**Hand-over after the visit: hydraulic motor for auger drives**

The customer builds grain and earth augers and short conveyors. They need a low-speed, high-torque oil motor that drives the screw directly, without a gearbox. We expect to sell 8,000 a year.

**Work**
- At least 700 N m continuous with 200 bar across the motor.
- At least 200 rpm from their 75 l/min pump.
- Runs and starts under load in both directions; they reverse to clear jams.
- Inlet up to 230 bar, return line up to 30 bar. Some machines have a G1/4 drain hose to tank, others have none.
- Side load 10 kN on the hub, 40 mm in front of the mounting face. Thrust 4 kN either way.

**What it must fit**
- Mounting plate: SAE A register, 82.5 mm, and four tapped M12 holes on a 106.4 mm circle. The screws go in from the motor's side and are tightened with a ring spanner.
- Existing hubs of tempered steel, bored 32 mm, for a 10 x 8 key to DIN 6885, held by an M8 end screw. The shaft ends 67 mm from the mounting face, and the hub takes 58 mm of it.
- Two G1/2 hoses to ISO 228, both from above.
- Room: 235 mm behind the mounting face, and 145 mm square about the shaft, hoses not counted.
- No more than 15 kg, because one person holds it in place while fitting it.

**Surroundings**
- Outdoors in dust, mud and rain. Mineral oil up to 80 °C.
- Dealers renew the seals in their own workshops.

**Price and maker**
- A middle-priced product. Buyers compare prices, but a leaking motor loses us the account.
- Our shop machines and grinds iron and steel castings and bar. Its tooth-cutting tools are module 2 at 25 degrees, and there is no budget for another set.

---

**How much oil a turn**

Torque and speed pull the displacement in opposite directions. I allow 82% mechanical efficiency. At 200 bar, 250 cm³ a turn gives 250 x 20 / 2π x 0.82 = 653 N m, which is short of 700. At 75 l/min, 400 cm³ gives only 187 rpm. I choose 315 cm³: 1,003 N m ideal, about 825 N m at the shaft, and 238 rpm before leakage.

A star with six lobes orbits inside seven fixed teeth and turns once in six orbits. That makes 42 chamber fillings a turn, of 7.5 cm³ each. The star runs 2.5 mm off centre in a gear set 55 mm wide.

The seven teeth could be solid lobes in the stator, which is cheaper. But the oil pushes the star sideways with about 20 N/mm² x 55 x 54 mm = 59 kN, and solid lobes would slide under that load at every start. I use loose rollers of 12.7 mm in ground pockets of 12.72 mm. They cost seven more ground pieces. The star clears the seated rollers by 0.01 mm, and has 0.04 mm of end play between the plates.

**From an orbiting star to a steady shaft**

A cardan shaft with a splined head at each end takes the star's rotation and leaves its orbit behind. Its heads are 75 mm apart, so it tilts by asin(2.5/75) = 1.9°. The front head could sit behind the bearings, in a simpler shaft. It would then move back by 34 mm, and at the same tilt the motor would be 243 mm long against the 235 allowed. So I put it inside the output shaft, under the bearings.

The price is a thin shaft. In front of the spline it is a tube of 40 mm outside and 30.5 mm inside. There 10 kN on a lever of 55 mm bends it with about 132 MPa, and 825 N m adds about 99 MPa of shear.

The shop's tools settle the splines' module of 2 and angle of 25°; I give them 12 teeth. The same splined hole serves the output shaft, the star and the valve disc. The cardan shaft's neck is 22.8 mm, just under the tooth roots, and carries 16 x 825,000 / (π x 22.8³) = 355 MPa in shear. It needs case-hardening steel, and a fatigue sum for reversing is still missing.

**The side load**

The two bearings' load centres are about 34 mm apart, and the front one is 55 mm behind the load. The front bearing therefore carries 26 kN and the rear one 16 kN. A deep-groove ball bearing of 40 x 68 mm has a static rating of roughly 12 kN, so it loses. Two tapered roller bearings 32008, back to back, also take thrust both ways. A nut sets their preload. A spacer picked for width makes up the pair of cups, leaving 0.05 mm to the next plate, so that the plate closes on the housing and not on the cups.

**Keeping two pressures apart**

Each chamber must fill and empty six times a turn. A spool valve cut into the output shaft saves pieces, but it needs a running clearance, which the side load pushes to one side and wear only widens. I choose a flat disc valve, turned by a second splined link from the star. Its twelve windows, joined alternately to the two ports, sweep over seven slots in a channel plate. The lands between the windows overlap a slot by only about 0.07 mm a side at the inner ends. That keeps the ports apart as drawn; the slots' tolerances must be set to preserve it.

A sliding balance plate presses on the disc's back. Counting to the middle of its sealing lands, about 155 mm² more area closes it than opens it, whichever port is under pressure: 3.1 kN at 200 bar. A disc spring gives 540 N for the start.

Leakage runs forward along the cardan shaft. A conical rubber ring sends it through the front spline and a cross hole to both bearings, and then to the G1/4 drain port. Where there is no drain hose, two check balls let it into whichever port is the return. The case then sees the return pressure, so the shaft seal is a high-pressure type, pressed in from inside against a wall. A dust seal sits outside it.

**Holding the stack shut**

Five bodies are clamped by four M12 x 160 screws of class 12.9. At 136 N m, oiled, each pulls 136 / (0.144 x 0.012) = 79 kN, or 315 kN together. In the bearing housing 15 mm of thread carries that with 79,000 / (π x 10.9 x 15 / 2) = 308 MPa in shear, where the ductile iron bears roughly 540 MPa. Even 230 bar over the whole 87.6 mm O-ring circle pushes with only 139 kN.

Dowels would locate the bodies firmly, but need matched reamed holes through the stack. I let the screws line it up in 12.2 mm holes, and friction holds the stator's reaction. The screws stand between the mounting holes. Hollows in the bearing housing and flutes in the plate behind leave 47.5 mm for M12 x 35 screws and a spanner.

**Making it**

At 8,000 a year, sand casting suits the bodies. The two housings and two plates are ductile iron, with 1° of draft on their sides and bores worked from the open ends. The stator is cast 42CrMo4, hardened through, with pockets straight through for the broach. The channel plate's running faces are induction-hardened and ground.

The output shaft is forged. Its blind spline is broached in stages, which needs 6 mm of chip room beyond it. Star, disc, cardan shaft and valve drive start as bar in 20MnCr5 and are carburised; the two links are hobbed with crowned teeth. The balance plate is turned from continuous-cast iron bar, the rollers are cut from drawn bearing steel and ground, the spacers are parted off, and the conical ring is moulded. The name plate is blanked from strip. Bearings, nut, tab washer, seals, O-rings, key, balls, disc spring, pin, screws and plugs are bought.

**Putting it together**

Both seals go into the bearing housing. Bearings, spacer, tab washer and nut go on the shaft, and the unit is slid in. Then follow the plate with its conical ring, the cardan shaft, stator, star and rollers, valve drive, channel plate, check balls and disc. The disc must be timed by its spline tooth: one tooth off, the windows of the two ports change places and the motor runs backwards. So the valve drive has a drilled dot under one tooth, which is pointed at a lobe of the star, and the disc has a dot that is set to the same tooth. The valve housing arrives with spring, pin, balance plate and greased centre spacer in place. The four screws close the stack; key, plugs and name plate come last.

**Check against the brief**

- **Torque, 700 N m:** to be tested; 825 N m rests on the assumed efficiency. The key is hard worked: 825 N m at 16 mm is 52 kN, on 35 x 3 mm of hub keyway about 491 MPa. It is tempered steel and needs a tight hub. Whether the hubs bear that must be asked of the customer; a 50 mm key would ease it to 430 MPa.
- **Speed, 200 rpm:** to be tested; 238 rpm leaves 16% for leakage.
- **Both directions, starting under load:** the valve and bearings work both ways; starting torque is to be tested. Backlash of 0.3 mm in each of two splines lets the disc lag by up to 2.9°.
- **Side load and thrust:** bearing life, at 26 kN and for hours still to be asked of the customer, and the output shaft's fatigue strength have to be worked out, then tested. With 30 bar in the case, the oil adds 3 N/mm² x 962 mm² = 2.9 kN to the forward thrust. Rearward thrust may shift the cups by their 0.05 mm.
- **230 bar inlet:** the screws' 315 kN outdoes the oil's 139 kN, but tightening pulls each to 79,000 / 84.3 = 937 MPa, near the proof stress of 970. With twist and oil load added, that isn't shown to hold, so the torque must be recalculated. The housings are to be pressure-tested.
- **30 bar return, with or without drain hose:** both paths are there; the seal's life at 30 bar is to be tested.
- **Mounting, shaft and ports:** met: pilot 82.5 mm, four holes on 106.4 mm, shaft 32 mm, 67 mm out with 58 mm for the hub, key 10 x 8, M8 end thread, two G1/2 ports on top.
- **Room:** met, 209.5 mm of 235 long with the name plate and 130.3 mm of 145 across the flange.
- **Mass:** met, 13.1 kg of 15.
- **Dirt and 80 °C oil:** NBR seals and an outward dust lip; to be tested. The bodies are only phosphated; against rain they still need paint.
- **Seal renewal:** met, by the fits. Four screws free the body O-rings, and a dealer then takes out the key, which is too high to pass the seal's wall, and draws the bearing unit by hand to reach the shaft seal. Pressed-in cups would need a puller. These slide: their bore is 68 H7, so 0 to 0.030 mm over size, and a cup is never over 68 mm. Whether they creep under the side load is to be tested.
- **Middle price:** not costed.

The weakest points are my own trade-offs. Four M10 screws would pull only 216 kN. With 130 bar mean pressure over the O-ring circle, 138 kN of clamping would be left, and 1,003 N m at the 52 mm screw radius would need a friction coefficient of 0.14. That is thin, and a stack that works loose can spray oil. Hence the M12 screws: even in a jam with 230 bar at the inlet and none in the return, so 115 bar mean, the coefficient needed is 19.3 x 230/200 / (315 - 69) = 0.09, which a slip test must confirm. A lower screw torque raises it; if the stack slips, it needs dowels. The screws' holes leave only 2.1 mm to the O-ring grooves and to the drain thread. The stator and the bodies behind it are 102 mm wide, which leaves about 3.7 mm to the cast sides; at 100 mm it would be 2.4 mm. Contact stress between lobe and roller is estimated at 2,400 MPa, also to be tested. The guide pin's hole leaves a wall of 2.65 mm, thinned to 2.05 mm at its mouth, and the face lands round the check balls are only about 1.8 mm wide. Before release, these walls and lands need a sum at 230 bar, and the lobes one for pitting.

design.py (build123d, millimetres) builds the pieces and their assembly, and ends with product, the parts list, where each made piece names the folder of its shop programs. Its other words: bodies: what moves as one, the first standing still; joins: how the copies of a body hold; joints: a tree, each at 0 in the pose drawn; holds_by: the pair that keeps a setting, or hand, or load; stops: copies that meet at the end of a range; couples: gears, screws, belts and cables; order: each copy with the way it comes from, and how far; show: about six seconds of the product at work; stands: false if it is held, hung or bolted down; mounted: what a wall, door or bench holds; yearly: how many are made in a year; spec: the ratings, loads, sizes and flows of such a product.

FILE: design.py
"""Hydraulic orbital motor with disc valve, 315 cm3 a turn.

Each piece has Z along the motor's axis, toward the rear, and Y up. Turned sections are (radius, z),
with a third number where the corner is rounded.
"""
from math import acos, asin, copysign, cos, degrees, hypot, pi, radians, sin, sqrt, tan

from build123d import *


# Ratings: mm3 a turn, bar, bar, N m, N
DISPLACEMENT, INLET, DROP, TORQUE, SIDE_LOAD = 315000, 230, 200, 825, 10000

# The stack, from the mounting face to the rear
HOUSING_L, PLATE_T, GEAR_W, CHANNEL_T, VALVE_L = 45, 28, 55, 15, 66
Z_GEAR = HOUSING_L + PLATE_T
Z_CHANNEL = Z_GEAR + GEAR_W
Z_VALVE = Z_CHANNEL + CHANNEL_T
FRONT_HALF, REAR_HALF, SIDE_R, CORNER_R, CAST_R, DRAFT = 51.5, 51, 260, 15, 3, 1
TIE_CIRCLE, TIE_D, TIE_L, TIE_HOLE, TIE_ENGAGED = 104, 12, 160, 12.2, 15  # close holes line up the stack; oiled, 136 N m
TIE_PITCH, TIE_CORE, TIE_TAPPED, TIE_DRILLED = 1.75, 10.2, 20, 23.5
CORD, GLAND_DEPTH, GLAND_W, BODY_GROOVE_D = 2, 1.5, 2.6, 85  # fixed O-rings are squeezed by a quarter

# Mounting flange: SAE A pilot and hole circle, with four holes for M12
PILOT_D, PILOT_H, MOUNT_CIRCLE, MOUNT_HOLE = 82.5, 6.4, 106.4, 13.5
FLANGE_SIDE, FLANGE_R, FLANGE_T, MOUNT_SINK = 101.5, 16, 18, 14.5
NECK_R, SCOOP_R, MOUNT_SEAT_D, Z_MOUNT_SEAT = 41, 44, 28, 16.5  # room for washers and a ring spanner
FLUTE_R, FLUTE_L = 12.5, 19  # in the intermediate plate, so that screws M12x35 go in from behind

# Output shaft: 32 k6, key DIN 6885 A in a keyway P9, end hole M8
SHAFT_D, K6, SHAFT_L, SHAFT_OUT, LAND_D = 32, 0.01, 58, 67, 35
KEY_W, KEY_H, KEY_L, KEYWAY_W, KEY_DEPTH, Z_KEY = 10, 8, 45, 9.97, 5, -39.5
END_THREAD, END_PITCH, END_CORE, END_SINK = 8, 1.25, 6.8, 9.5
END_TAPPED, END_DRILLED = 18, 22
STEP_R, COLLAR_R = 0.8, 1.5  # at the roots of the shoulders
Z_SHOULDER = SHAFT_L - SHAFT_OUT
POSE = 27

# Seals, bearings 32008 back to back, nut KM 8 with tab washer MB 8
DUST_D, DUST_W = 42, 3.5
SEAL_D, SEAL_W, Z_SEAL = 52, 5, -0.5
BEARING_BORE, BEARING_D, BEARING_W, CUP_W, CUP_SHOULDER_D, SPACER_W = 40, 68, 19, 14.5, 65, 4
CUP_SEAT_D, SPIGOT_D = BEARING_D + 0.02, BEARING_D + 0.02  # H7 in the housing and the plate: the cups slide
COLLAR_D, Z_COLLAR, Z_BEARING, SEAT_D = 46, 6, 11, BEARING_BORE + 0.02  # seat m6
NUT_D, NUT_W, NUT_PITCH, FRONT_GLAND_D = 58, 9, 1.5, 74
THREAD_RELIEF_D, THREAD_RELIEF_W = 37.7, 3
TAB_T, TAB_SLOT_W, TAB_SLOT_Y = 1.25, 6.5, 17.4
CUP_PLAY = 0.05  # so that the plate closes on the housing, not on the cups
Z_SPACER = Z_BEARING + BEARING_W
Z_NUT = Z_SPACER + SPACER_W + BEARING_W
Z_TAIL = Z_NUT + TAB_T + NUT_W + 0.25
CUP_INSET = BEARING_W - CUP_W
RECESS_DEPTH, CONE_SEAT_D, CONE_SEAT_DEPTH, PLATE_BORE = 19, 44, 22.5, 33
CONE_SQUEEZE, CONE_GRIP = 0.7, 0.4  # of the conical ring, on the shaft's end and a side in its seat

# Gear set
ROLLERS, ROLLER_D, ROLLER_CIRCLE, ECCENTRIC, CAVITY_D = 7, 12.7, 66.4, 2.5, 64.2
END_PLAY, ROLLER_PLAY, TIP_GAP = 0.04, 0.02, 0.01  # circle and gap hold for rollers seated in their pockets
POCKET_D = ROLLER_D + ROLLER_PLAY
STAR_MOUTH_D, STAR_MOUTH_L = 27, 10  # room for the cardan shaft's neck
LOBES = ROLLERS - 1

# Involute splines; the outer teeth have barrelled tips and crowned flanks
TEETH, MODULE, PRESSURE_ANGLE, SHIFT = 12, 2, 25, 1
TOOTH_W, SPACE_W, TIP_D, MAJOR_D, MINOR_D = 4.5, 4.8, 29, 29.6, 25
ROOT_D = MODULE * (TEETH - 2.5 + 2 * SHIFT)
BARREL, RUN_OUT, RUN_OUT_L, BLEND_R = 0.35, 40, 4, 4
CARDAN_CROWN, DRIVE_CROWN = (100, 5), (14, 1.75)  # the crown's radius, and how far its arc runs each way
CARDAN_L, CARDAN_NECK_D, NOSE_D, Z_CARDAN = 111, 22.8, 10, 8
CARDAN_HEADS = [(22, 22), (97, 22)]  # middle and width
DRIVE_NECK_D, DRIVE_BORE, Z_DRIVE = 20, 6, Z_CARDAN + CARDAN_L + 1
DRIVE_HEADS = [(3, 6), (28, 8)]
Z_SPLINE, SPLINE_L, CHIP_W, CLEAR_D, NOSE_HOLE, OIL_HOLE = 19, 23, 6, 30.5, 13, 2  # in the output shaft
Z_NOSE_FLOOR, Z_OIL_HOLE = Z_CARDAN - 0.5, Z_CARDAN + 1

# Disc valve and channel plate
SLOT_W, SLOT_R, SLOT_L, CHANNEL_BORE = 5.8, 24, 3, 34
MOUTH_R, MOUTH_L, MOUTH_DEPTH = 29.2, 7, 10
DISC_D, DISC_T, DISC_LEAD, WINDOW_DEPTH, DISC_RELIEF_D, RELIEF, SLIP = 64, 14, 1, 10.5, 35, 0.5, 0.08
FEED_D, FEED_R, FEED_DEPTH, RIM_HOLE, Z_RIM_HOLE = 6, 21.2, 9, 5.5, 7
RIM_WINDOW, BACK_WINDOW = 75, 105  # a land covers the top slot when its chamber is smallest
MARK_D, MARK_DEPTH, DRIVE_MARK_R, DISC_MARK_R = 2, 0.5, 10, 28.7  # dots that time the disc, in line with a lobe of the star

# Balance plate and the valve housing's bores
BALANCE_D, BALANCE_T, STEP_D, Z_STEP, HUB_D, BALANCE_L = 60, 7, 48.5, 14, 27.5, 33
LAND_IN, RING_IN, RING_OUT, LAND_OUT, RING_DEPTH = 32, 36, 48.5, 52.5, 4
TROUGH_W, TROUGH_DEPTH = 3.2, 7  # in the ring groove's floor, where the feed holes come in
BALANCE_HOLES, BALANCE_HOLE_D, BALANCE_HOLE_R, BALANCE_HOLE_DEPTH = 12, 5.5, 16.8, 9
SLIDING_GLAND, Z_STEP_RING, Z_HUB_RING = 1.7, 11.4, 30  # these O-rings slide, and are squeezed by 15%
BALANCE_GLANDS = [(HUB_D, Z_HUB_RING), (STEP_D, Z_STEP_RING)]
CENTRE_BORE, CENTRE_DEPTH, CENTRE_D, CENTRE_L = 14.25, 10, 14, 14
PIN_D, PIN_L, PIN_R, PIN_DEPTH, NOTCH_W = 5, 14, 29.4, 8, 5.3
GALLERY_D, GALLERY_SPAN, Z_FLOOR, Z_INNER_FLOOR = 71, (4, 20), 22, 40.5
GALLERY_END_R, GALLERY_ARC = 16, (93, 310)  # start and sweep: it stops short of port B and its check passage
SPRING_D, SPRING_BORE, SPRING_T, SPRING_H = 25, 12.2, 0.7, 1.1  # 1.6 high when free
Z_BOTTOM = DISC_T + BALANCE_L + SPRING_H
BLOCK_L = TIE_L - TIE_ENGAGED - (Z_VALVE - HOUSING_L)
BOSS_D, TIE_SEAT_D, TIE_SEAT_DEPTH = 72, 26, 2

# Ports: ISO 228 G1/2
PAD_Y, PAD_HALF, PAD_FOOT, PAD_STOCK, PORT_X = 54, 31.5, 10, 2.5, 16
PORTS = [(-PORT_X, 21), (PORT_X, 31)]  # x and z of A and B; oil into A turns the shaft clockwise, seen from the front
PORT_D, PORT_PITCH, PORT_CORE, PORT_SINK, PORT_TAPPED, PORT_DRILLED = 20.96, 1.814, 19, 21.5, 18, 20.8
PASSAGE_D, PASSAGES = 12, [(-PORT_X, 18, 27), (PORT_X, 34, 43)]  # x, z and depth
PLUG_AF, PLUG_H, PLUG_FLANGE_D, PLUG_SEAL_D, PLUG_SEAL_T, PLUG_SQUEEZE = 21, 7, 26, 27.5, 1.5, 0.25

# Drain ISO 228 G1/4 and check valves
DRAIN_D, DRAIN_PITCH, DRAIN_CORE, DRAIN_TAPPED, DRAIN_DRILLED = 13.16, 1.337, 11.8, 15.5, 26
DRAIN_SEAT, DRAIN_SEAT_D, WASHER_T = (-48, 22, 12.5), 21, 1.5  # in the plate's side, clear of the mounting screws
LEAK_D, LEAK_Y = 6, 38.4  # it also drains the O-ring grooves at both faces of the stator
LINK_D, LINK_SLANT = 4, 32  # from the corner of the plate's recess to the leakage hole
BALL_D, BALL_X, BALL_Y, BALL_HOLE, BALL_DEPTH, BALL_SEAT_D = 4.76, 5.5, 36.3, 5.2, 4.5, 3
CHECK_D, CHECK_X, CHECK_Y, CHECK_SHORT = 2.5, 14, 34.6, 6
DUCT_W, DUCT_DEPTH, DUCT_X = 2.6, 2, 7.8
LABEL_W, LABEL_H, LABEL_R, LABEL_T = 44, 26, 3, 0.46

UP = (Align.CENTER, Align.CENTER, Align.MIN)
AXIS_H = (FLANGE_SIDE / 2 - FLANGE_R) * sqrt(2) + FLANGE_R
TIES = PolarLocations(TIE_CIRCLE / 2, 4, 45).locations
MOUNTS = PolarLocations(MOUNT_CIRCLE / 2, 4).locations
POCKETS = PolarLocations((ROLLER_CIRCLE - ROLLER_PLAY) / 2, ROLLERS, -90).locations
DRAIN = Location(DRAIN_SEAT, (0, -90, 0))
LINK = Location((0, CUP_SHOULDER_D / 2, RECESS_DEPTH), (-LINK_SLANT, 0, 0))

PILOT = [(PILOT_D / 2 - 0.6, -PILOT_H), (PILOT_D / 2, 0.6 - PILOT_H), (PILOT_D / 2, 0)]
HOUSING_BORE = [
    (DUST_D / 2 + 0.2, -PILOT_H), (DUST_D / 2, 0.5 - PILOT_H), (DUST_D / 2, DUST_W - PILOT_H),
    (LAND_D / 2 + 0.5, DUST_W - PILOT_H), (LAND_D / 2 + 0.5, Z_SEAL),
    (SEAL_D / 2, Z_SEAL), (SEAL_D / 2, Z_SEAL + SEAL_W), (SEAL_D / 2 + 0.4, Z_SEAL + SEAL_W + 1),
    (CUP_SHOULDER_D / 2, Z_SEAL + SEAL_W + 1), (CUP_SHOULDER_D / 2, Z_BEARING + CUP_INSET),
    (CUP_SEAT_D / 2, Z_BEARING + CUP_INSET), (CUP_SEAT_D / 2, HOUSING_L - GLAND_DEPTH - 0.6),
    (BEARING_D / 2 + 0.3, HOUSING_L - GLAND_DEPTH), (FRONT_GLAND_D / 2, HOUSING_L - GLAND_DEPTH), (FRONT_GLAND_D / 2, HOUSING_L)]
PLATE_STEPS = [
    (SPIGOT_D, Z_NUT - CUP_INSET + CUP_PLAY - HOUSING_L), (CUP_SHOULDER_D, RECESS_DEPTH), (CONE_SEAT_D, CONE_SEAT_DEPTH), (PLATE_BORE, PLATE_T)]
VALVE_BORE = [
    (DISC_D / 2 + 0.3, 0), (DISC_D / 2, 0.5), (DISC_D / 2, Z_FLOOR),
    (STEP_D / 2 + 0.6, Z_FLOOR), (STEP_D / 2, Z_FLOOR + 1.5), (STEP_D / 2, Z_INNER_FLOOR),
    (HUB_D / 2 + 0.6, Z_INNER_FLOOR), (HUB_D / 2, Z_INNER_FLOOR + 1.5), (HUB_D / 2, Z_BOTTOM - 0.6),
    (SPRING_D / 2 + 0.2, Z_BOTTOM - 0.6), (SPRING_D / 2 + 0.2, Z_BOTTOM)]
SHAFT_FRONT = [
    (SHAFT_D / 2 - 1.2, -SHAFT_OUT), (SHAFT_D / 2 + K6 / 2, 2 - SHAFT_OUT), (SHAFT_D / 2 + K6 / 2, Z_SHOULDER, STEP_R),
    (LAND_D / 2 - 0.5, Z_SHOULDER), (LAND_D / 2, Z_SHOULDER + 1.2), (LAND_D / 2, Z_COLLAR, COLLAR_R),
    (COLLAR_D / 2, Z_COLLAR)]
SHAFT_REAR = [
    (COLLAR_D / 2, Z_BEARING), (SEAT_D / 2, Z_BEARING, STEP_R), (SEAT_D / 2, Z_NUT - 2),
    (BEARING_BORE / 2, Z_NUT), (BEARING_BORE / 2, Z_TAIL - 1), (BEARING_BORE / 2 - 1, Z_TAIL)]
SHAFT_BORE = [
    (MINOR_D / 2, Z_SPLINE - CHIP_W), (CLEAR_D / 2, Z_SPLINE - CHIP_W), (CLEAR_D / 2, Z_SPLINE), (MINOR_D / 2, Z_SPLINE),
    (MINOR_D / 2, Z_SPLINE + SPLINE_L), (CLEAR_D / 2, Z_SPLINE + SPLINE_L + 2), (CLEAR_D / 2, Z_TAIL)]
SPACER_SIZES = (60, BEARING_D - 0.2, SPACER_W)  # the middle one of several widths, picked to suit the two cups
CENTRE_SIZES = (DRIVE_BORE, CENTRE_D, CENTRE_L)
CONE_H, CONE_R = HOUSING_L + CONE_SEAT_DEPTH - Z_TAIL + CONE_SQUEEZE, CONE_SEAT_D / 2 + CONE_GRIP
CONE_SECTION = [(15.8, 0), (17, 0), (CONE_R, CONE_H - 1.5), (CONE_R, CONE_H), (19.5, CONE_H)]
BALANCE_SIDE = [
    (BALANCE_D / 2, RELIEF), (BALANCE_D / 2, BALANCE_T), ((STEP_D - SLIP) / 2, BALANCE_T), ((STEP_D - SLIP) / 2, Z_STEP),
    ((HUB_D - SLIP) / 2, Z_STEP), ((HUB_D - SLIP) / 2, BALANCE_L)]


def polar(r, angle):
    return r * cos(radians(angle)), r * sin(radians(angle))


def half_section(points):
    face = Face(Wire.make_polygon([(r, 0, z) for r, z, *_ in points]))
    for r, z, radius in (point for point in points if len(point) == 3):
        face = face.fillet_2d(radius, face.vertices().sort_by_distance((r, 0, z))[:1])
    return face


def to_axis(points):
    """A turned contour, closed to the axis."""
    return half_section([(0, points[0][1]), *points, (0, points[-1][1])])


def band(inner_d, outer_d, z0, z1):
    return half_section([(inner_d / 2, z0), (outer_d / 2, z0), (outer_d / 2, z1), (inner_d / 2, z1)])


def point_length(d, angle=140):
    return d / 2 / tan(radians(angle / 2))


def drilled(d, depth, angle=140):
    """A blind hole down from z = 0 that ends in the drill's point."""
    return Solid.revolve(half_section([(0, 0), (d / 2, 0), (d / 2, -depth), (0, -depth - point_length(d, angle))]), 360, Axis.Z)


def body_groove(z):
    return band(BODY_GROOVE_D - GLAND_W, BODY_GROOVE_D + GLAND_W, z - GLAND_DEPTH, z)


def body_outline(half):
    """A square with bulging sides and round corners."""
    with BuildSketch() as outline:
        Rectangle(3 * half, 3 * half)
        for angle in range(0, 360, 90):
            with Locations(polar(SIDE_R - half, angle)):
                add(Rot(0, 0, angle) * Face(Wire.make_circle(SIDE_R)), mode=Mode.INTERSECT)
        fillet(outline.vertices(), CORNER_R)
    return outline.sketch


def flank(width, outer_d, inner_d):
    """Three points (radius, half angle) up the flank of a tooth that has this width on the pitch circle."""
    pitch_d, alpha = MODULE * TEETH, radians(PRESSURE_ANGLE)
    points = []
    for d in (inner_d, (inner_d + outer_d) / 2, outer_d):
        local = acos(pitch_d * cos(alpha) / d)
        points.append((d / 2, degrees(width / pitch_d + tan(alpha) - alpha - tan(local) + local)))
    return points


def spline_outline(major_d=MAJOR_D):
    """The splined hole of output shaft, star and disc valve."""
    side, pitch = flank(SPACE_W, major_d, MINOR_D), 360 / TEETH
    with BuildSketch() as outline:
        with BuildLine():
            for middle in range(0, 360, 360 // TEETH):
                rise, fall = ([polar(r, middle + way * a) for r, a in side] for way in (-1, 1))
                ThreePointArc(rise)
                ThreePointArc(rise[2], polar(major_d / 2, middle), fall[2])
                ThreePointArc(fall[::-1])
                ThreePointArc(fall[0], polar(MINOR_D / 2, middle + pitch / 2), polar(MINOR_D / 2, middle + pitch - side[0][1]))
        make_face()
    return outline.sketch


def star_point(t, offset=0):
    """The star's flank: one roller radius inside the path of the rollers' centres."""
    (x, y), (u, v) = polar(ROLLER_CIRCLE / 2, 90 + t), polar(ECCENTRIC, 90 + ROLLERS * t)
    inward = (ROLLER_D / 2 + TIP_GAP - offset) / hypot(x + ROLLERS * u, y + ROLLERS * v)
    return x + u - inward * (x + ROLLERS * u), y + v - inward * (y + ROLLERS * v)


def drafted(outline, parting, *ends, angle=DRAFT):
    """A cast prism that narrows from its parting to each end."""
    plane = Plane.XY.offset(parting)
    with BuildPart() as body:
        for end in ends:
            with BuildSketch(plane):
                add(outline)
            extrude(amount=end - parting)
            sides = body.faces().filter_by(plane, reverse=True).filter_by_position(Axis.Z, *sorted((parting, end)))
            draft(sides, plane, copysign(angle, end - parting))
    return body.part


def housing_body(front=0, rear=HOUSING_L):
    """The bearing housing's flange and its lugs, parted at the flange's back."""
    with BuildSketch() as flange:
        RectangleRounded(FLANGE_SIDE, FLANGE_SIDE, FLANGE_R, rotation=45)
    with BuildSketch() as lugs:
        add(body_outline(FRONT_HALF))
        with PolarLocations(NECK_R + SCOOP_R, 4):
            Circle(SCOOP_R, mode=Mode.SUBTRACT)
        fillet([v for v in lugs.vertices() if min(abs(v.X), abs(v.Y)) < 2 * CORNER_R], CORNER_R)
    with BuildPart() as coves:
        with BuildSketch(Plane.XZ):
            with Locations((FLANGE_SIDE / 2, FLANGE_T)):
                Rectangle(2 * CAST_R, CAST_R, align=(Align.CENTER, Align.MAX))
            with Locations((FLANGE_SIDE / 2 + CAST_R, FLANGE_T - CAST_R)):
                Circle(CAST_R + 0.1, mode=Mode.SUBTRACT)
        extrude(amount=FLANGE_SIDE / 3, both=True)
        add(drafted(lugs.sketch, FLANGE_T, front), rotation=(0, 0, 45), mode=Mode.INTERSECT)
    with BuildPart() as body:
        add(drafted(flange.sketch, FLANGE_T, front))
        add(drafted(lugs.sketch, FLANGE_T, rear))
        scoops = body.edges().filter_by(GeomType.CIRCLE).filter_by(lambda e: abs(e.radius - SCOOP_R) < 0.01)
        fillet(scoops, CAST_R)
        with PolarLocations(0, 4, 45):
            add(coves.part)
    return body.part


def plate_body(front=0, rear=PLATE_T):
    """The intermediate plate, with a flute behind each mounting hole."""
    widening = (FLUTE_L - front) * tan(radians(1.5 * DRAFT))
    flute = Solid.revolve(to_axis([(FLUTE_R + widening, front), (FLUTE_R, FLUTE_L, CAST_R)]), 360, Axis.Z)
    with BuildPart() as body:
        add(drafted(body_outline(FRONT_HALF), rear, front))
        with Locations(MOUNTS):
            add(flute, mode=Mode.SUBTRACT)
    return body.part


def valve_body(front=0, rear=VALVE_L):
    """The valve housing's block with its rear boss, and the port pad before it is faced."""
    with BuildSketch() as block:
        add(body_outline(REAR_HALF))
        with Locations((0, PAD_Y + PAD_STOCK)):
            Trapezoid(2 * (PAD_HALF + PAD_FOOT), PAD_FOOT + PAD_STOCK, 45, align=(Align.CENTER, Align.MAX))
    with BuildSketch() as boss:
        Circle(BOSS_D / 2)
    with BuildPart() as body:
        add(drafted(block.sketch, BLOCK_L + TIE_SEAT_DEPTH, front))
        add(drafted(boss.sketch, BLOCK_L + TIE_SEAT_DEPTH, rear, angle=5))
        fillet(body.edges().filter_by(GeomType.CIRCLE).filter_by(lambda e: e.is_closed), CAST_R)
    return body.part


def make_bearing_housing():
    with BuildPart() as housing:
        add(housing_body())
        revolve(to_axis(PILOT))
        revolve(to_axis(HOUSING_BORE), mode=Mode.SUBTRACT)
        with Locations(Rot(180, 0, 0)), Locations(MOUNTS):
            CounterSinkHole(MOUNT_HOLE / 2, MOUNT_SINK / 2, FLANGE_T, 90)
        with Locations((0, 0, Z_MOUNT_SEAT)), Locations(MOUNTS):
            Cylinder(MOUNT_SEAT_D / 2, HOUSING_L, align=UP, mode=Mode.SUBTRACT)
        with Locations((0, 0, HOUSING_L)), Locations(TIES):
            add(drilled(TIE_CORE, TIE_DRILLED), mode=Mode.SUBTRACT)
            Hole(TIE_D / 2, TIE_TAPPED)
    return housing.part


def make_intermediate_plate():
    with BuildPart() as plate:
        add(plate_body())
        for d, depth in PLATE_STEPS:
            Cylinder(d / 2, depth, align=UP, mode=Mode.SUBTRACT)
        revolve(body_groove(PLATE_T), mode=Mode.SUBTRACT)
        with Locations(TIES):
            Hole(TIE_HOLE / 2)
        with Locations(LINK):
            Cylinder(LINK_D / 2, PLATE_T, mode=Mode.SUBTRACT)
        with BuildSketch(Plane(DRAIN)):
            SlotCenterPoint((0, -FLUTE_R / 2), (0, 0), DRAIN_SEAT_D)
        extrude(amount=5, mode=Mode.SUBTRACT)
        with Locations(DRAIN):
            Hole(DRAIN_D / 2, DRAIN_TAPPED)
            add(drilled(DRAIN_CORE, DRAIN_DRILLED), mode=Mode.SUBTRACT)
    return plate.part


def cavity_outline(stock=0):
    with BuildSketch() as cavity:
        Circle(CAVITY_D / 2)
        with Locations(POCKETS):
            Circle(POCKET_D / 2 - stock)
    return cavity.sketch


def make_stator():
    with BuildPart() as stator:
        add(drafted(body_outline(REAR_HALF), GEAR_W / 2, 0, GEAR_W))
        extrude(cavity_outline(), GEAR_W, mode=Mode.SUBTRACT)
        revolve(body_groove(GEAR_W), mode=Mode.SUBTRACT)
        with Locations(TIES):
            Hole(TIE_HOLE / 2)
        with Locations((0, LEAK_Y)):
            Hole(LEAK_D / 2)
    return stator.part


def make_roller():
    with BuildPart() as roller:
        Cylinder(ROLLER_D / 2, GEAR_W - END_PLAY, align=UP)
    return roller.part


def make_star():
    with BuildPart() as star:
        with BuildSketch():
            with BuildLine():
                Spline([star_point(t) for t in range(0, 360, 2)], periodic=True)
            make_face()
            add(spline_outline(), mode=Mode.SUBTRACT)
        extrude(amount=GEAR_W - END_PLAY)
        Cylinder(STAR_MOUTH_D / 2, STAR_MOUTH_L, align=UP, mode=Mode.SUBTRACT)
    return star.part


def barrel(middle, width):
    """Three points on the tips of one splined head."""
    return [(TIP_D / 2 - BARREL, middle - width / 2), (TIP_D / 2, middle), (TIP_D / 2 - BARREL, middle + width / 2)]


def neck(heads, neck_d):
    """The ends of the plain length between two heads."""
    run = ((TIP_D - neck_d) / 2 - BARREL) / tan(radians(RUN_OUT))
    return [(neck_d / 2, barrel(*heads[0])[2][1] + run), (neck_d / 2, barrel(*heads[1])[0][1] - run)]


def tooth_gap(middle, width, radius, arc):
    """One gap between crowned flanks: an arc at mid-width that runs out along its tangents."""
    with BuildPart() as gap:
        for z in ((width / 2 + RUN_OUT_L) * k / 4 for k in range(-4, 5)):
            along = min(abs(z), arc)
            side = flank(TOOTH_W - along * (2 * abs(z) - along) / radius, MAJOR_D, ROOT_D)
            left, right = ([polar(r, way * (180 / TEETH - a)) for r, a in side] for way in (-1, 1))
            with BuildSketch(Plane.XY.offset(middle + z)):
                with BuildLine():
                    ThreePointArc(left)
                    ThreePointArc(left[2], (MAJOR_D / 2, 0), right[2])
                    ThreePointArc(right[::-1])
                    ThreePointArc(right[0], (ROOT_D / 2, 0), left[0])
                make_face()
        loft()
    return gap.part


def splined_link(heads, neck_d, crown):
    front, rear = (barrel(*head) for head in heads)
    with BuildPart() as link:
        with BuildSketch(Plane.XZ) as section:
            with BuildLine():
                ThreePointArc(front)
                Polyline(front[2], *neck(heads, neck_d), rear[0])
                ThreePointArc(rear)
                Polyline(rear[2], (0, rear[2][1]), (0, front[0][1]), front[0])
            make_face()
            fillet([v for v in section.vertices() if abs(v.X - neck_d / 2) < 0.01], BLEND_R)
        revolve()
        for head in heads:
            gap = tooth_gap(*head, *crown)
            with PolarLocations(0, TEETH, 180 / TEETH):
                add(gap, mode=Mode.SUBTRACT)
    return link.part


def make_cardan_shaft():
    with BuildPart() as cardan:
        add(splined_link(CARDAN_HEADS, CARDAN_NECK_D, CARDAN_CROWN))
        Cylinder(NOSE_D / 2, CARDAN_L, align=UP)
    return cardan.part


def make_valve_drive():
    with BuildPart() as drive:
        add(splined_link(DRIVE_HEADS, DRIVE_NECK_D, DRIVE_CROWN))
        with Locations((0, DRIVE_MARK_R, barrel(*DRIVE_HEADS[1])[2][1])):
            add(drilled(MARK_D, MARK_DEPTH), mode=Mode.SUBTRACT)
        Hole(DRIVE_BORE / 2)
    return drive.part


def make_output_shaft():
    with BuildPart() as shaft:
        revolve(to_axis(SHAFT_FRONT + SHAFT_REAR))
        revolve(band(THREAD_RELIEF_D, COLLAR_D, Z_NUT - THREAD_RELIEF_W, Z_NUT), mode=Mode.SUBTRACT)
        revolve(to_axis(SHAFT_BORE), mode=Mode.SUBTRACT)
        with Locations((0, 0, Z_SPLINE)):
            Hole(NOSE_HOLE / 2, Z_SPLINE - Z_NOSE_FLOOR)
        with BuildSketch(Plane.XY.offset(Z_SPLINE)):
            add(spline_outline())
        extrude(amount=SPLINE_L + 2, mode=Mode.SUBTRACT)
        with BuildSketch(Plane.XZ.offset(KEY_DEPTH - SHAFT_D / 2)):
            with Locations((0, Z_KEY)):
                SlotCenterToCenter(KEY_L - KEY_W, KEYWAY_W, rotation=90)
        extrude(amount=-KEY_H, mode=Mode.SUBTRACT)
        with BuildSketch(Plane.XZ.offset(-TAB_SLOT_Y)):
            SlotCenterPoint((0, Z_TAIL), (0, Z_NUT), TAB_SLOT_W)
        extrude(amount=-KEY_H, mode=Mode.SUBTRACT)
        with Locations(Location((0, 0, Z_OIL_HOLE), (-90, 0, 0))):
            Cylinder(OIL_HOLE / 2, COLLAR_D, align=UP, mode=Mode.SUBTRACT)
        with Locations(Location((0, 0, -SHAFT_OUT), (180, 0, 0))):
            add(drilled(END_CORE, END_DRILLED), mode=Mode.SUBTRACT)
            CounterSinkHole(END_THREAD / 2, END_SINK / 2, END_TAPPED, 60)
    return shaft.part


def make_channel_plate():
    with BuildPart() as plate:
        add(drafted(body_outline(REAR_HALF), CHANNEL_T, 0))
        Hole(CHANNEL_BORE / 2)
        revolve(body_groove(CHANNEL_T), mode=Mode.SUBTRACT)
        with Locations(TIES):
            Hole(TIE_HOLE / 2)
        with BuildSketch(), PolarLocations(SLOT_R, ROLLERS, 90):
            SlotCenterToCenter(SLOT_L, SLOT_W)
        extrude(amount=CHANNEL_T, mode=Mode.SUBTRACT)
        with BuildSketch(), PolarLocations(MOUTH_R, ROLLERS, 90):
            SlotCenterToCenter(MOUTH_L, SLOT_W, rotation=90)
        extrude(amount=MOUTH_DEPTH, mode=Mode.SUBTRACT)
        with BuildSketch(), Locations((0, BALL_Y)):
            SlotCenterToCenter(2 * BALL_X, DUCT_W)
        extrude(amount=DUCT_DEPTH, mode=Mode.SUBTRACT)
        with Locations((-BALL_X, BALL_Y, CHANNEL_T), (BALL_X, BALL_Y, CHANNEL_T)):
            add(drilled(BALL_HOLE, BALL_DEPTH, 118), mode=Mode.SUBTRACT)
            Hole(BALL_SEAT_D / 2)
    return plate.part


def make_disc_valve():
    with BuildPart() as disc:
        Cylinder((DISC_D - SLIP) / 2, DISC_T, align=UP)
        chamfer(disc.edges().sort_by(Axis.Z)[-1], DISC_LEAD)
        Cylinder(DISC_RELIEF_D / 2, RELIEF, align=UP, mode=Mode.SUBTRACT)
        extrude(spline_outline(), DISC_T, mode=Mode.SUBTRACT)
        with BuildSketch(), PolarLocations(SLOT_R, 2 * LOBES, RIM_WINDOW):
            SlotCenterToCenter(SLOT_L, SLOT_W)
        extrude(amount=WINDOW_DEPTH, mode=Mode.SUBTRACT)
        with Locations((0, 0, DISC_T)), PolarLocations(FEED_R, LOBES, BACK_WINDOW):
            add(drilled(FEED_D, FEED_DEPTH), mode=Mode.SUBTRACT)
        with Locations((0, 0, Z_RIM_HOLE)), PolarLocations(DISC_D / 2, LOBES, RIM_WINDOW):
            add(drilled(RIM_HOLE, DISC_D / 2 - SLOT_R), rotation=(0, 90, 0), mode=Mode.SUBTRACT)
        with Locations((0, DISC_MARK_R, DISC_T)):
            add(drilled(MARK_D, MARK_DEPTH), mode=Mode.SUBTRACT)
    return disc.part


def make_balance_plate():
    with BuildPart() as plate:
        revolve(to_axis([(LAND_OUT / 2, 0), (LAND_OUT / 2, RELIEF), *BALANCE_SIDE]))
        revolve(band(RING_IN, RING_OUT, 0, RING_DEPTH), mode=Mode.SUBTRACT)
        revolve(band(RING_IN, RING_IN + 2 * TROUGH_W, 0, TROUGH_DEPTH), mode=Mode.SUBTRACT)
        for d, z in BALANCE_GLANDS:
            revolve(band(d - 2 * SLIDING_GLAND, d, z - GLAND_W / 2, z + GLAND_W / 2), mode=Mode.SUBTRACT)
        Cylinder(LAND_IN / 2, RELIEF, align=UP, mode=Mode.SUBTRACT)
        Cylinder(CENTRE_BORE / 2, CENTRE_DEPTH, align=UP, mode=Mode.SUBTRACT)
        Hole(DRIVE_BORE / 2)
        with Locations((0, 0, Z_STEP)), PolarLocations(BALANCE_HOLE_R, BALANCE_HOLES):
            add(drilled(BALANCE_HOLE_D, BALANCE_HOLE_DEPTH), mode=Mode.SUBTRACT)
        with BuildSketch():
            SlotCenterPoint((0, -PIN_R - 3), (0, -PIN_R), NOTCH_W)
        extrude(amount=BALANCE_T, mode=Mode.SUBTRACT)
    return plate.part


def make_valve_housing():
    with BuildPart() as housing:
        add(valve_body())
        split(bisect_by=Plane.XZ.offset(-PAD_Y), keep=Keep.TOP)
        revolve(to_axis(VALVE_BORE), mode=Mode.SUBTRACT)
        with BuildSketch(Plane.XY.offset(GALLERY_SPAN[0])):
            with BuildLine():
                wall = CenterArc((0, 0), GALLERY_D / 2, *GALLERY_ARC)
                ends = [JernArc(wall @ k, (wall % k) * way, GALLERY_END_R, 54 * way) for k, way in ((0, -1), (1, 1))]
                Polyline(ends[0] @ 1, (0, 0), ends[1] @ 1)
            make_face()
        extrude(amount=GALLERY_SPAN[1] - GALLERY_SPAN[0], mode=Mode.SUBTRACT)
        with Locations((0, 0, BLOCK_L + TIE_SEAT_DEPTH)), Locations(TIES):
            CounterBoreHole(TIE_HOLE / 2, TIE_SEAT_D / 2, TIE_SEAT_DEPTH)
        with Locations(Location((0, -PIN_R, Z_FLOOR), (180, 0, 0))):
            add(drilled(PIN_D, PIN_DEPTH), mode=Mode.SUBTRACT)
        for (x, z), (_, passage_z, depth) in zip(PORTS, PASSAGES):
            with Locations(Location((x, PAD_Y, z), (-90, 0, 0))):
                add(drilled(PORT_CORE, PORT_DRILLED), mode=Mode.SUBTRACT)
                CounterSinkHole(PORT_D / 2, PORT_SINK / 2, PORT_TAPPED, 90)
            with Locations(Location((x, PAD_Y, passage_z), (-90, 0, 0))):
                add(drilled(PASSAGE_D, depth), mode=Mode.SUBTRACT)
            side = x / PORT_X
            with Locations((side * CHECK_X, CHECK_Y)):
                Cylinder(CHECK_D / 2, z - CHECK_SHORT, align=UP, mode=Mode.SUBTRACT)
            with BuildSketch():
                SlotCenterPoint((side * (DUCT_X + CHECK_X) / 2, (BALL_Y + CHECK_Y) / 2), (side * CHECK_X, CHECK_Y), DUCT_W)
            extrude(amount=DUCT_DEPTH, mode=Mode.SUBTRACT)
    return housing.part


def make_ring(inner_d, outer_d, width):
    with BuildPart() as ring:
        revolve(band(inner_d, outer_d, 0, width))
    return ring.part


def make_bearing_spacer():
    return make_ring(*SPACER_SIZES)


def make_centre_spacer():
    return make_ring(*CENTRE_SIZES)


def make_conical_ring():
    with BuildPart() as ring:
        revolve(half_section(CONE_SECTION))
    return ring.part


def make_name_plate():
    with BuildPart() as label:
        with BuildSketch():
            RectangleRounded(LABEL_W, LABEL_H, LABEL_R)
        extrude(amount=LABEL_T)
    return label.part


# Bought parts

def make_lip_seal(outer_d, width):
    """Closed side at z = 0; the lip is drawn 0.2 into the shaft."""
    lip, rim = LAND_D / 2 - 0.2, outer_d / 2
    with BuildPart() as seal:
        revolve(half_section([(lip + 0.3, 0), (rim, 0), (rim, width), (rim - 1.2, width), (rim - 1.2, 1.5),
                              (lip + 1.6, 1.5), (lip + 1.6, width - 0.5), (lip, width - 0.5), (lip, width - 1.5)]))
    return seal.part


def make_bearing_cup():
    with BuildPart() as cup:
        revolve(half_section([(32.4, CUP_INSET), (BEARING_D / 2, CUP_INSET), (BEARING_D / 2, BEARING_W), (28.8, BEARING_W)]))
        fillet(cup.edges().filter_by(GeomType.CIRCLE).group_by(SortBy.RADIUS)[-1], 0.6)
    return cup.part


def make_bearing_cone():
    with BuildPart() as cone:
        revolve(half_section([(BEARING_BORE / 2, 0), (27, 0), (27, 4), (26, 4.5), (23.6, BEARING_W), (BEARING_BORE / 2, BEARING_W)]))
        fillet(cone.edges().filter_by(GeomType.CIRCLE).group_by(SortBy.RADIUS)[0], 1)
        with Locations((0, 0, 4)), PolarLocations(29.05, 20):
            add(Rot(0, -12, 0) * Solid.make_cone(3.38, 2.92, 13.5))
    return cone.part


def make_bearing_nut():
    with BuildPart() as nut:
        revolve(half_section([(BEARING_BORE / 2, 0), (25, 0), (NUT_D / 2, 2.3), (NUT_D / 2, NUT_W), (BEARING_BORE / 2, NUT_W)]))
        with PolarLocations(NUT_D / 2, 4):
            Box(5, 6, NUT_W, align=UP, mode=Mode.SUBTRACT)
    return nut.part


def make_tab_washer():
    """Its inner tab lies in the shaft's slot; one outer tab is bent into a slot of the nut."""
    leaning = half_section([(24.5, 0), (25.3, 0), (31, 2.6), (30.5, 3.7), (25, TAB_T), (24.5, TAB_T)])
    bent = half_section([(24.5, 0), (27.8, 0), (27.8, 6), (26.6, 6), (26.6, TAB_T), (24.5, TAB_T)])
    with BuildPart() as washer:
        revolve(band(BEARING_BORE + 0.1, 50, 0, TAB_T))
        with Locations((0, TAB_SLOT_Y + 2.1)):
            Box(6, 4, TAB_T, align=UP)
        for k in range(13):
            extrude(Rot(0, 0, k * 360 / 13) * (leaning if k else bent), 2.9, both=True)
    return washer.part


def make_key():
    with BuildPart() as key:
        with BuildSketch():
            SlotOverall(KEY_L, KEY_W, rotation=90)
        extrude(amount=KEY_H)
        chamfer(key.edges().group_by(Axis.Z)[-1], 0.5)
    return key.part


def make_o_ring(bore):
    with BuildPart() as ring:
        Torus((bore + CORD) / 2, CORD / 2)
    return ring.part


def make_ball():
    with BuildPart() as ball:
        Sphere(BALL_D / 2)
    return ball.part


def make_spring_washer():
    """A disc spring, drawn 0.15 into each seat. It can be pressed flat, and is then the balance plate's stop."""
    inner, outer, front, rear = SPRING_BORE / 2, SPRING_D / 2, -0.15, SPRING_H + 0.15
    with BuildPart() as spring:
        revolve(half_section([(inner, front), (outer, rear - SPRING_T), (outer, rear), (inner, front + SPRING_T)]))
    return spring.part


def make_spring_pin():
    with BuildPart() as pin:
        revolve(band(PIN_D - 2, PIN_D, 0, PIN_L))
        Box(PIN_D, 0.6, PIN_L, align=(Align.MIN, Align.CENTER, Align.MIN), mode=Mode.SUBTRACT)
    return pin.part


def make_hex_screw(d, length, across_flats, head, flange_d):
    with BuildPart() as screw:
        with BuildSketch():
            RegularPolygon(across_flats / 2, 6, major_radius=False)
        extrude(amount=head)
        revolve(to_axis([(across_flats, 0), (across_flats, head - across_flats * 0.29), (across_flats / 2, head)]), mode=Mode.INTERSECT)
        revolve(to_axis([(d / 2 - 0.6, -length), (d / 2, 0.6 - length), (d / 2, 0), (flange_d / 2, 0), (flange_d / 2, 1.2)]))
    return screw.part


def make_drain_plug():
    with BuildPart() as plug:
        revolve(to_axis([(DRAIN_D / 2, -12), (DRAIN_D / 2, 0), (9, 0), (9, 3)]))
        with BuildSketch(Plane.XY.offset(3)):
            RegularPolygon(3, 6, major_radius=False)
        extrude(amount=-7, mode=Mode.SUBTRACT)
    return plug.part


# Where the pieces stand
MOTOR = Plane((0, 0, AXIS_H), x_dir=(-1, 0, 0), z_dir=(0, 1, 0)).location
ORBIT = 90 - LOBES * POSE  # the way in which the star lies off centre


def at(z, x=0, y=0, turn=0):
    return MOTOR * Pos(x, y, z) * Rot(0, 0, turn)


def on_top(x, y, z):
    return at(z, x, y) * Rot(-90, 0, 0)


def wobbling(z, heads, centred):
    """A splined link with one head on the motor's axis and the other on the star's."""
    middle = heads[centred][0]
    tilt = degrees(asin(ECCENTRIC / (heads[1 - centred][0] - middle)))
    return at(z + middle, turn=ORBIT) * Rot(0, tilt, 0) * Rot(0, 0, POSE - ORBIT) * Pos(0, 0, -middle)

SHAFT_AT = at(0, turn=POSE)
STAR_AT = at(Z_GEAR + END_PLAY / 2, *polar(ECCENTRIC, ORBIT), POSE)
CARDAN_AT = wobbling(Z_CARDAN, CARDAN_HEADS, 0)
DRIVE_AT = wobbling(Z_DRIVE, DRIVE_HEADS, 1)
ROLLERS_AT = [at(Z_GEAR + END_PLAY / 2) * place for place in PolarLocations(ROLLER_CIRCLE / 2, ROLLERS, -90)]
BEARINGS_AT = [at(Z_BEARING), at(Z_NUT) * Rot(180, 0, 0)]
DRAIN_AT = at(HOUSING_L) * DRAIN
Z_BALANCE = Z_VALVE + DISC_T
Z_BALL = Z_VALVE - BALL_DEPTH - point_length(BALL_HOLE - BALL_SEAT_D, 118) + sqrt(BALL_D**2 - BALL_SEAT_D**2) / 2
BALL_LIFT = Z_VALVE - Z_BALL - BALL_D / 2

if __name__ == "__main__":
    roller, cup, cone, body_ring, ball = make_roller(), make_bearing_cup(), make_bearing_cone(), make_o_ring(82.5), make_ball()
    tie_screw = make_hex_screw(TIE_D, TIE_L, 19, 7.5, 18)
    port_plug = make_hex_screw(PORT_D, 12, PLUG_AF, PLUG_H, PLUG_FLANGE_D)
    plug_seal = make_ring(PORT_D + 0.2, PLUG_SEAL_D, PLUG_SEAL_T)
    assembly = Compound(children=[
        at(0) * make_bearing_housing(),  # Bearing housing-1
        at(DUST_W - PILOT_H) * Rot(180, 0, 0) * make_lip_seal(DUST_D, DUST_W),  # Dust seal-1
        at(Z_SEAL) * make_lip_seal(SEAL_D, SEAL_W),  # Shaft seal-1
        SHAFT_AT * make_output_shaft(),  # Output shaft-1
        SHAFT_AT * Location((0, SHAFT_D / 2 - KEY_DEPTH, Z_KEY), (-90, 0, 0)) * make_key(),  # Key-1
        *[place * cone for place in BEARINGS_AT],  # Bearing cone
        *[place * cup for place in BEARINGS_AT],  # Bearing cup
        at(Z_SPACER) * make_bearing_spacer(),  # Bearing spacer-1
        at(Z_NUT, turn=POSE) * make_tab_washer(),  # Tab washer-1
        at(Z_NUT + TAB_T, turn=POSE) * make_bearing_nut(),  # Bearing nut-1
        at(HOUSING_L - GLAND_DEPTH / 2) * make_o_ring(70),  # Front O-ring-1
        at(HOUSING_L) * make_intermediate_plate(),  # Intermediate plate-1
        at(HOUSING_L + CONE_SEAT_DEPTH - CONE_H) * make_conical_ring(),  # Conical seal ring-1
        CARDAN_AT * make_cardan_shaft(),  # Cardan shaft-1
        *[at(z - GLAND_DEPTH / 2) * body_ring for z in (Z_GEAR, Z_CHANNEL, Z_VALVE)],  # Body O-ring
        at(Z_GEAR) * make_stator(),  # Stator-1
        *[place * roller for place in ROLLERS_AT],  # Roller
        STAR_AT * make_star(),  # Star-1
        DRIVE_AT * make_valve_drive(),  # Valve drive-1
        at(Z_CHANNEL) * make_channel_plate(),  # Channel plate-1
        *[at(Z_BALL, x, BALL_Y) * ball for x in (-BALL_X, BALL_X)],  # Check ball
        at(Z_VALVE, turn=POSE) * make_disc_valve(),  # Disc valve-1
        at(Z_BALANCE) * make_balance_plate(),  # Balance plate-1
        at(Z_BALANCE + Z_STEP_RING) * make_o_ring(45),  # Outer balance O-ring-1
        at(Z_BALANCE + Z_HUB_RING) * make_o_ring(24),  # Inner balance O-ring-1
        at(Z_BALANCE + CENTRE_DEPTH - CENTRE_L) * make_centre_spacer(),  # Centre spacer-1
        at(Z_BALANCE + BALANCE_L) * make_spring_washer(),  # Spring washer-1
        at(Z_VALVE + Z_FLOOR + PIN_DEPTH - PIN_L, 0, -PIN_R) * make_spring_pin(),  # Guide pin-1
        at(Z_VALVE) * make_valve_housing(),  # Valve housing-1
        *[at(Z_VALVE + BLOCK_L) * place * tie_screw for place in TIES],  # Tie screw
        *[on_top(x, PAD_Y, Z_VALVE + z) * plug_seal for x, z in PORTS],  # Plug seal
        *[on_top(x, PAD_Y + PLUG_SEAL_T - PLUG_SQUEEZE, Z_VALVE + z) * port_plug for x, z in PORTS],  # Port plug
        DRAIN_AT * make_ring(14, 18, WASHER_T),  # Drain washer-1
        DRAIN_AT * Pos(0, 0, WASHER_T) * make_drain_plug(),  # Drain plug-1
        at(Z_VALVE + VALVE_L) * make_name_plate(),  # Name plate-1
    ])


def made(folder, material, finish, threads=()):
    return {"folder": folder, "material": material, "finish": finish, **({"threads": list(threads)} if threads else {})}


def bought(name, material, finish, **more):
    return {"bought": name, "material": material, "finish": finish, **more}


def thread(male, d, pitch, start, end):
    return {"male": male, "d": d, "pitch": pitch, "from": list(start), "to": list(end)}


def hinge(name, on, place):
    axis = Plane(place).z_dir
    return {"name": name, "type": "hinge", "on": on, "moves": name, "at": list(place.position), "axis": list(axis)}


def spot(z, x=0, y=0):
    return list(at(z, x, y).position)


def put(*copies, way=(0, 1, 0), travel=70):
    return {"put": list(copies), "from": list(way), "travel": travel}


def copies(name, count):
    return [f"{name}-{n + 1}" for n in range(count)]


FRONT, RIGHT, ABOVE = (0, -1, 0), (1, 0, 0), (0, 0, 1)
IRON, CASE_STEEL, RUBBER, PHOSPHATE = "ductile iron GJS-600", "case-hardening steel 20MnCr5", "rubber NBR", "#8b826b phosphate"
BEARING = "tapered roller bearing 32008 X, 40 x 68 x 19"
ROLLER_JOINTS = copies("roller", ROLLERS)

product = {
    "name": "Hydraulic orbital motor, disc valve, 315 cm3",
    "yearly": 8000,
    "pieces": {
        "Bearing housing": made("bearing_housing", IRON, PHOSPHATE, [
            thread(False, TIE_D, TIE_PITCH, p.position + (0, 0, HOUSING_L), p.position + (0, 0, HOUSING_L - TIE_TAPPED)) for p in TIES]),
        "Intermediate plate": made("intermediate_plate", IRON, PHOSPHATE, [
            thread(False, DRAIN_D, DRAIN_PITCH, DRAIN_SEAT, DRAIN.position + (DRAIN_TAPPED, 0, 0))]),
        "Stator": made("stator", "alloy steel 42CrMo4", "#8f8d80 phosphate"),
        "Channel plate": made("channel_plate", IRON, PHOSPHATE),
        "Valve housing": made("valve_housing", IRON, PHOSPHATE, [
            thread(False, PORT_D, PORT_PITCH, (x, PAD_Y, z), (x, PAD_Y - PORT_TAPPED, z)) for x, z in PORTS]),
        "Output shaft": made("output_shaft", CASE_STEEL, "steel", [
            thread(True, BEARING_BORE, NUT_PITCH, (0, 0, Z_TAIL), (0, 0, Z_NUT)),
            thread(False, END_THREAD, END_PITCH, (0, 0, -SHAFT_OUT), (0, 0, END_TAPPED - SHAFT_OUT))]),
        "Cardan shaft": made("cardan_shaft", CASE_STEEL, "steel"),
        "Valve drive": made("valve_drive", CASE_STEEL, "steel"),
        "Star": made("star", CASE_STEEL, "steel"),
        "Roller": made("roller", "bearing steel 100Cr6", "steel"),
        "Disc valve": made("disc_valve", CASE_STEEL, "steel"),
        "Balance plate": made("balance_plate", IRON, "steel"),
        "Bearing spacer": made("bearing_spacer", "steel C45", "steel"),
        "Centre spacer": made("centre_spacer", "steel C45", "steel"),
        "Conical seal ring": made("conical_ring", RUBBER, "black rubber"),
        "Name plate": made("name_plate", "aluminium 1050-H14", "aluminium"),
        "Bearing cone": bought(BEARING, "bearing steel 100Cr6", "steel"),
        "Bearing cup": bought(BEARING, "bearing steel 100Cr6", "steel"),
        "Bearing nut": bought("bearing nut KM 8, M40x1.5", "steel C45", "steel",
                              threads=[thread(False, BEARING_BORE, NUT_PITCH, (0, 0, 0), (0, 0, NUT_W))]),
        "Tab washer": bought("tab washer MB 8, 40 x 62 x 1.25", "steel DC01", "steel"),
        "Dust seal": bought("dust lip seal 35 x 42 x 3.5 NBR", RUBBER, "black rubber"),
        "Shaft seal": bought("high-pressure rotary shaft lip seal 35 x 52 x 5 NBR", RUBBER, "black rubber"),
        "Key": bought("parallel key DIN 6885 A 10 x 8 x 45, quenched and tempered", "alloy steel 42CrMo4", "steel"),
        "Front O-ring": bought("ORING 70x2", RUBBER, "black rubber"),
        "Body O-ring": bought("ORING 82.5x2", RUBBER, "black rubber"),
        "Outer balance O-ring": bought("ORING 45x2", RUBBER, "black rubber"),
        "Inner balance O-ring": bought("ORING 24x2", RUBBER, "black rubber"),
        "Check ball": {"bought": "BALL 4.76"},
        "Spring washer": bought("disc spring DIN 2093 C 25 x 12.2 x 0.7, 540 N at 1.1 mm", "spring steel", "blackened steel", flexible=True),
        "Guide pin": bought("slotted spring pin ISO 8752 5 x 14", "spring steel", "blackened steel"),
        "Tie screw": bought("hexagon bolt DIN 931 M12x160 class 12.9", "alloy steel 42CrMo4", "blackened steel",
                            threads=[thread(True, TIE_D, TIE_PITCH, (0, 0, 36 - TIE_L), (0, 0, -TIE_L))]),
        "Port plug": bought("threaded shipping plug G1/2", "HDPE", "#e6ebd7 plastic",
                            threads=[thread(True, PORT_D, PORT_PITCH, (0, 0, 0), (0, 0, -12))]),
        "Plug seal": bought("flat sealing washer G1/2 NBR", RUBBER, "black rubber"),
        "Drain plug": bought("screw plug DIN 908 G1/4", "free-cutting steel 11SMnPb30", "zinc steel",
                             threads=[thread(True, DRAIN_D, DRAIN_PITCH, (0, 0, 0), (0, 0, -12))]),
        "Drain washer": bought("sealing washer DIN 7603 A 14 x 18 x 1.5", "copper", "copper"),
    },
    "bodies": {
        "frame": ["Bearing housing-1"],
        "shaft": ["Output shaft-1", "Key-1", "Tab washer-1", "Bearing nut-1", *copies("Bearing cone", 2)],
        "orbit": ["Centre spacer-1"],
        "star": ["Star-1"], "cardan": ["Cardan shaft-1"], "valve drive": ["Valve drive-1"], "disc": ["Disc valve-1"],
        "check A": ["Check ball-1"], "check B": ["Check ball-2"],
        **{name: [copy] for name, copy in zip(ROLLER_JOINTS, copies("Roller", ROLLERS))},
    },
    "joins": [
        ["Dust seal-1", "Bearing housing-1", "press"], ["Shaft seal-1", "Bearing housing-1", "press"],
        ["Key-1", "Output shaft-1", "press"], ["Guide pin-1", "Valve housing-1", "press"],
        ["Conical seal ring-1", "Intermediate plate-1", "press"], ["Name plate-1", "Valve housing-1", "glue"],
        *[[cone, "Output shaft-1", "press"] for cone in copies("Bearing cone", 2)],
    ],
    "joints": [
        hinge("shaft", "frame", SHAFT_AT),
        hinge("orbit", "frame", at(Z_GEAR)),
        hinge("star", "orbit", STAR_AT),  # the rollers alone guide the star, and their splines the cardan shaft and valve drive
        hinge("cardan", "orbit", CARDAN_AT),
        hinge("valve drive", "orbit", DRIVE_AT),
        hinge("disc", "frame", at(Z_VALVE)),
        *[hinge(name, "frame", place) for name, place in zip(ROLLER_JOINTS, ROLLERS_AT)],
        *[{"name": name, "type": "slide", "on": "frame", "moves": name, "at": spot(Z_BALL, x, BALL_Y), "axis": [0, 1, 0],
           "range": [0, BALL_LIFT], "holds_by": "load"} for name, x in (("check A", -BALL_X), ("check B", BALL_X))],
    ],
    "stops": [{"joint": name, "at": lift, "between": [ball, stop]} for name, ball in (("check A", "Check ball-1"), ("check B", "Check ball-2"))
              for lift, stop in ((0, "Channel plate-1"), (BALL_LIFT, "Valve housing-1"))],
    "couples": [
        {"follows": "star", "drive": "orbit", "ratio": -ROLLERS / LOBES, "between": ["Star-1", "Roller-1"]},  # it meshes with all seven
        # Every spline turns one to one; 1 / ROLLERS only takes a turn counted on the orbit back to the frame
        {"follows": "cardan", "drive": "star", "ratio": 1, "between": ["Cardan shaft-1", "Star-1"]},
        {"follows": "shaft", "drive": "cardan", "ratio": 1 / ROLLERS, "between": ["Output shaft-1", "Cardan shaft-1"]},
        {"follows": "valve drive", "drive": "star", "ratio": 1, "between": ["Valve drive-1", "Star-1"]},
        {"follows": "disc", "drive": "valve drive", "ratio": 1 / ROLLERS, "between": ["Disc valve-1", "Valve drive-1"]},
    ],
    "order": [
        put("Bearing housing-1"), put("Shaft seal-1"), put("Dust seal-1", way=FRONT),
        {"group": "shaft unit", "steps": [
            put("Output shaft-1"), put("Bearing cone-1", "Bearing cup-1"), put("Bearing spacer-1"),
            put("Bearing cone-2", "Bearing cup-2"), put("Tab washer-1"), put("Bearing nut-1")]},
        put("@shaft unit", travel=120), put("Front O-ring-1"),
        {"group": "plate", "steps": [put("Intermediate plate-1"), put("Conical seal ring-1", way=FRONT)]},
        put("@plate"), put("Cardan shaft-1"), put("Body O-ring-1"), put("Stator-1"), put("Star-1"),
        put(*copies("Roller", ROLLERS)), put("Valve drive-1"), put("Body O-ring-2"), put("Channel plate-1"),
        put("Body O-ring-3", *copies("Check ball", 2)), put("Disc valve-1"),
        {"group": "valve end", "steps": [
            put("Valve housing-1"), put("Spring washer-1", "Guide pin-1", way=FRONT),
            {"group": "balance", "steps": [put("Balance plate-1"), put("Outer balance O-ring-1", "Inner balance O-ring-1")]},
            put("@balance", way=FRONT), put("Centre spacer-1", way=FRONT)]},
        put("@valve end"), put(*copies("Tie screw", 4), travel=TIE_L + 30),
        put("Key-1", way=Plane(SHAFT_AT).y_dir, travel=10),
        put("Drain washer-1", way=RIGHT), put("Drain plug-1", way=RIGHT),
        put(*copies("Plug seal", 2), way=ABOVE), put(*copies("Port plug", 2), way=ABOVE),
        put("Name plate-1"),
    ],
    "show": [{"move": {"orbit": -LOBES * 360, **dict.fromkeys(ROLLER_JOINTS, -360 * (ROLLER_CIRCLE / ROLLER_D - 1))},
              "seconds": 6, "steady": True}],
    "spec": {
        "size": [2 * AXIS_H, SHAFT_OUT + Z_VALVE + VALVE_L, 2 * AXIS_H],
        "grams": 13100,
        # The flange has the pilot and hole circle of SAE A, but its own four holes and shaft
        "mates": [["Bearing housing-1", "SAE A pump"], ["Bearing housing-1", f"PCD {MOUNT_CIRCLE}"], ["Output shaft-1", f"keyed shaft {SHAFT_D}"],
                  *[["Valve housing-1", "G1/2 port", spot(Z_VALVE + z, x, PAD_Y), ABOVE] for x, z in PORTS],
                  ["Intermediate plate-1", "G1/4 port", list(DRAIN_AT.position), RIGHT]],
        "work": [{"drive": "orbit", "by": "fluid", "out": "shaft", "travel": 360 / LOBES, "newtons": 1000 * TORQUE,
                  "rated": DROP / 10 * DISPLACEMENT / LOBES / (2 * pi)}],
        "loads": [{"joint": "shaft", "newton_metres": TORQUE}, {"in": "Valve housing-1", "bar": INLET}, {"in": "Stator-1", "bar": INLET},
                  {"on": "Output shaft-1", "newtons": SIDE_LOAD, "way": [0, 0, -1], "at": spot(Z_KEY)}],
        "flows": [{"of": "mineral oil", "bar": INLET, "in": spot(Z_VALVE + z, x, PAD_Y - PORT_TAPPED),
                   "out": spot(Z_GEAR + GEAR_W / 2, *polar(CAVITY_D / 2 - 1, 90 + chamber * 360 / ROLLERS))}
                  for (x, z), chamber in zip(PORTS, (5, 2))],
    },
    "stands": False,
    "mounted": ["Bearing housing-1"],
}
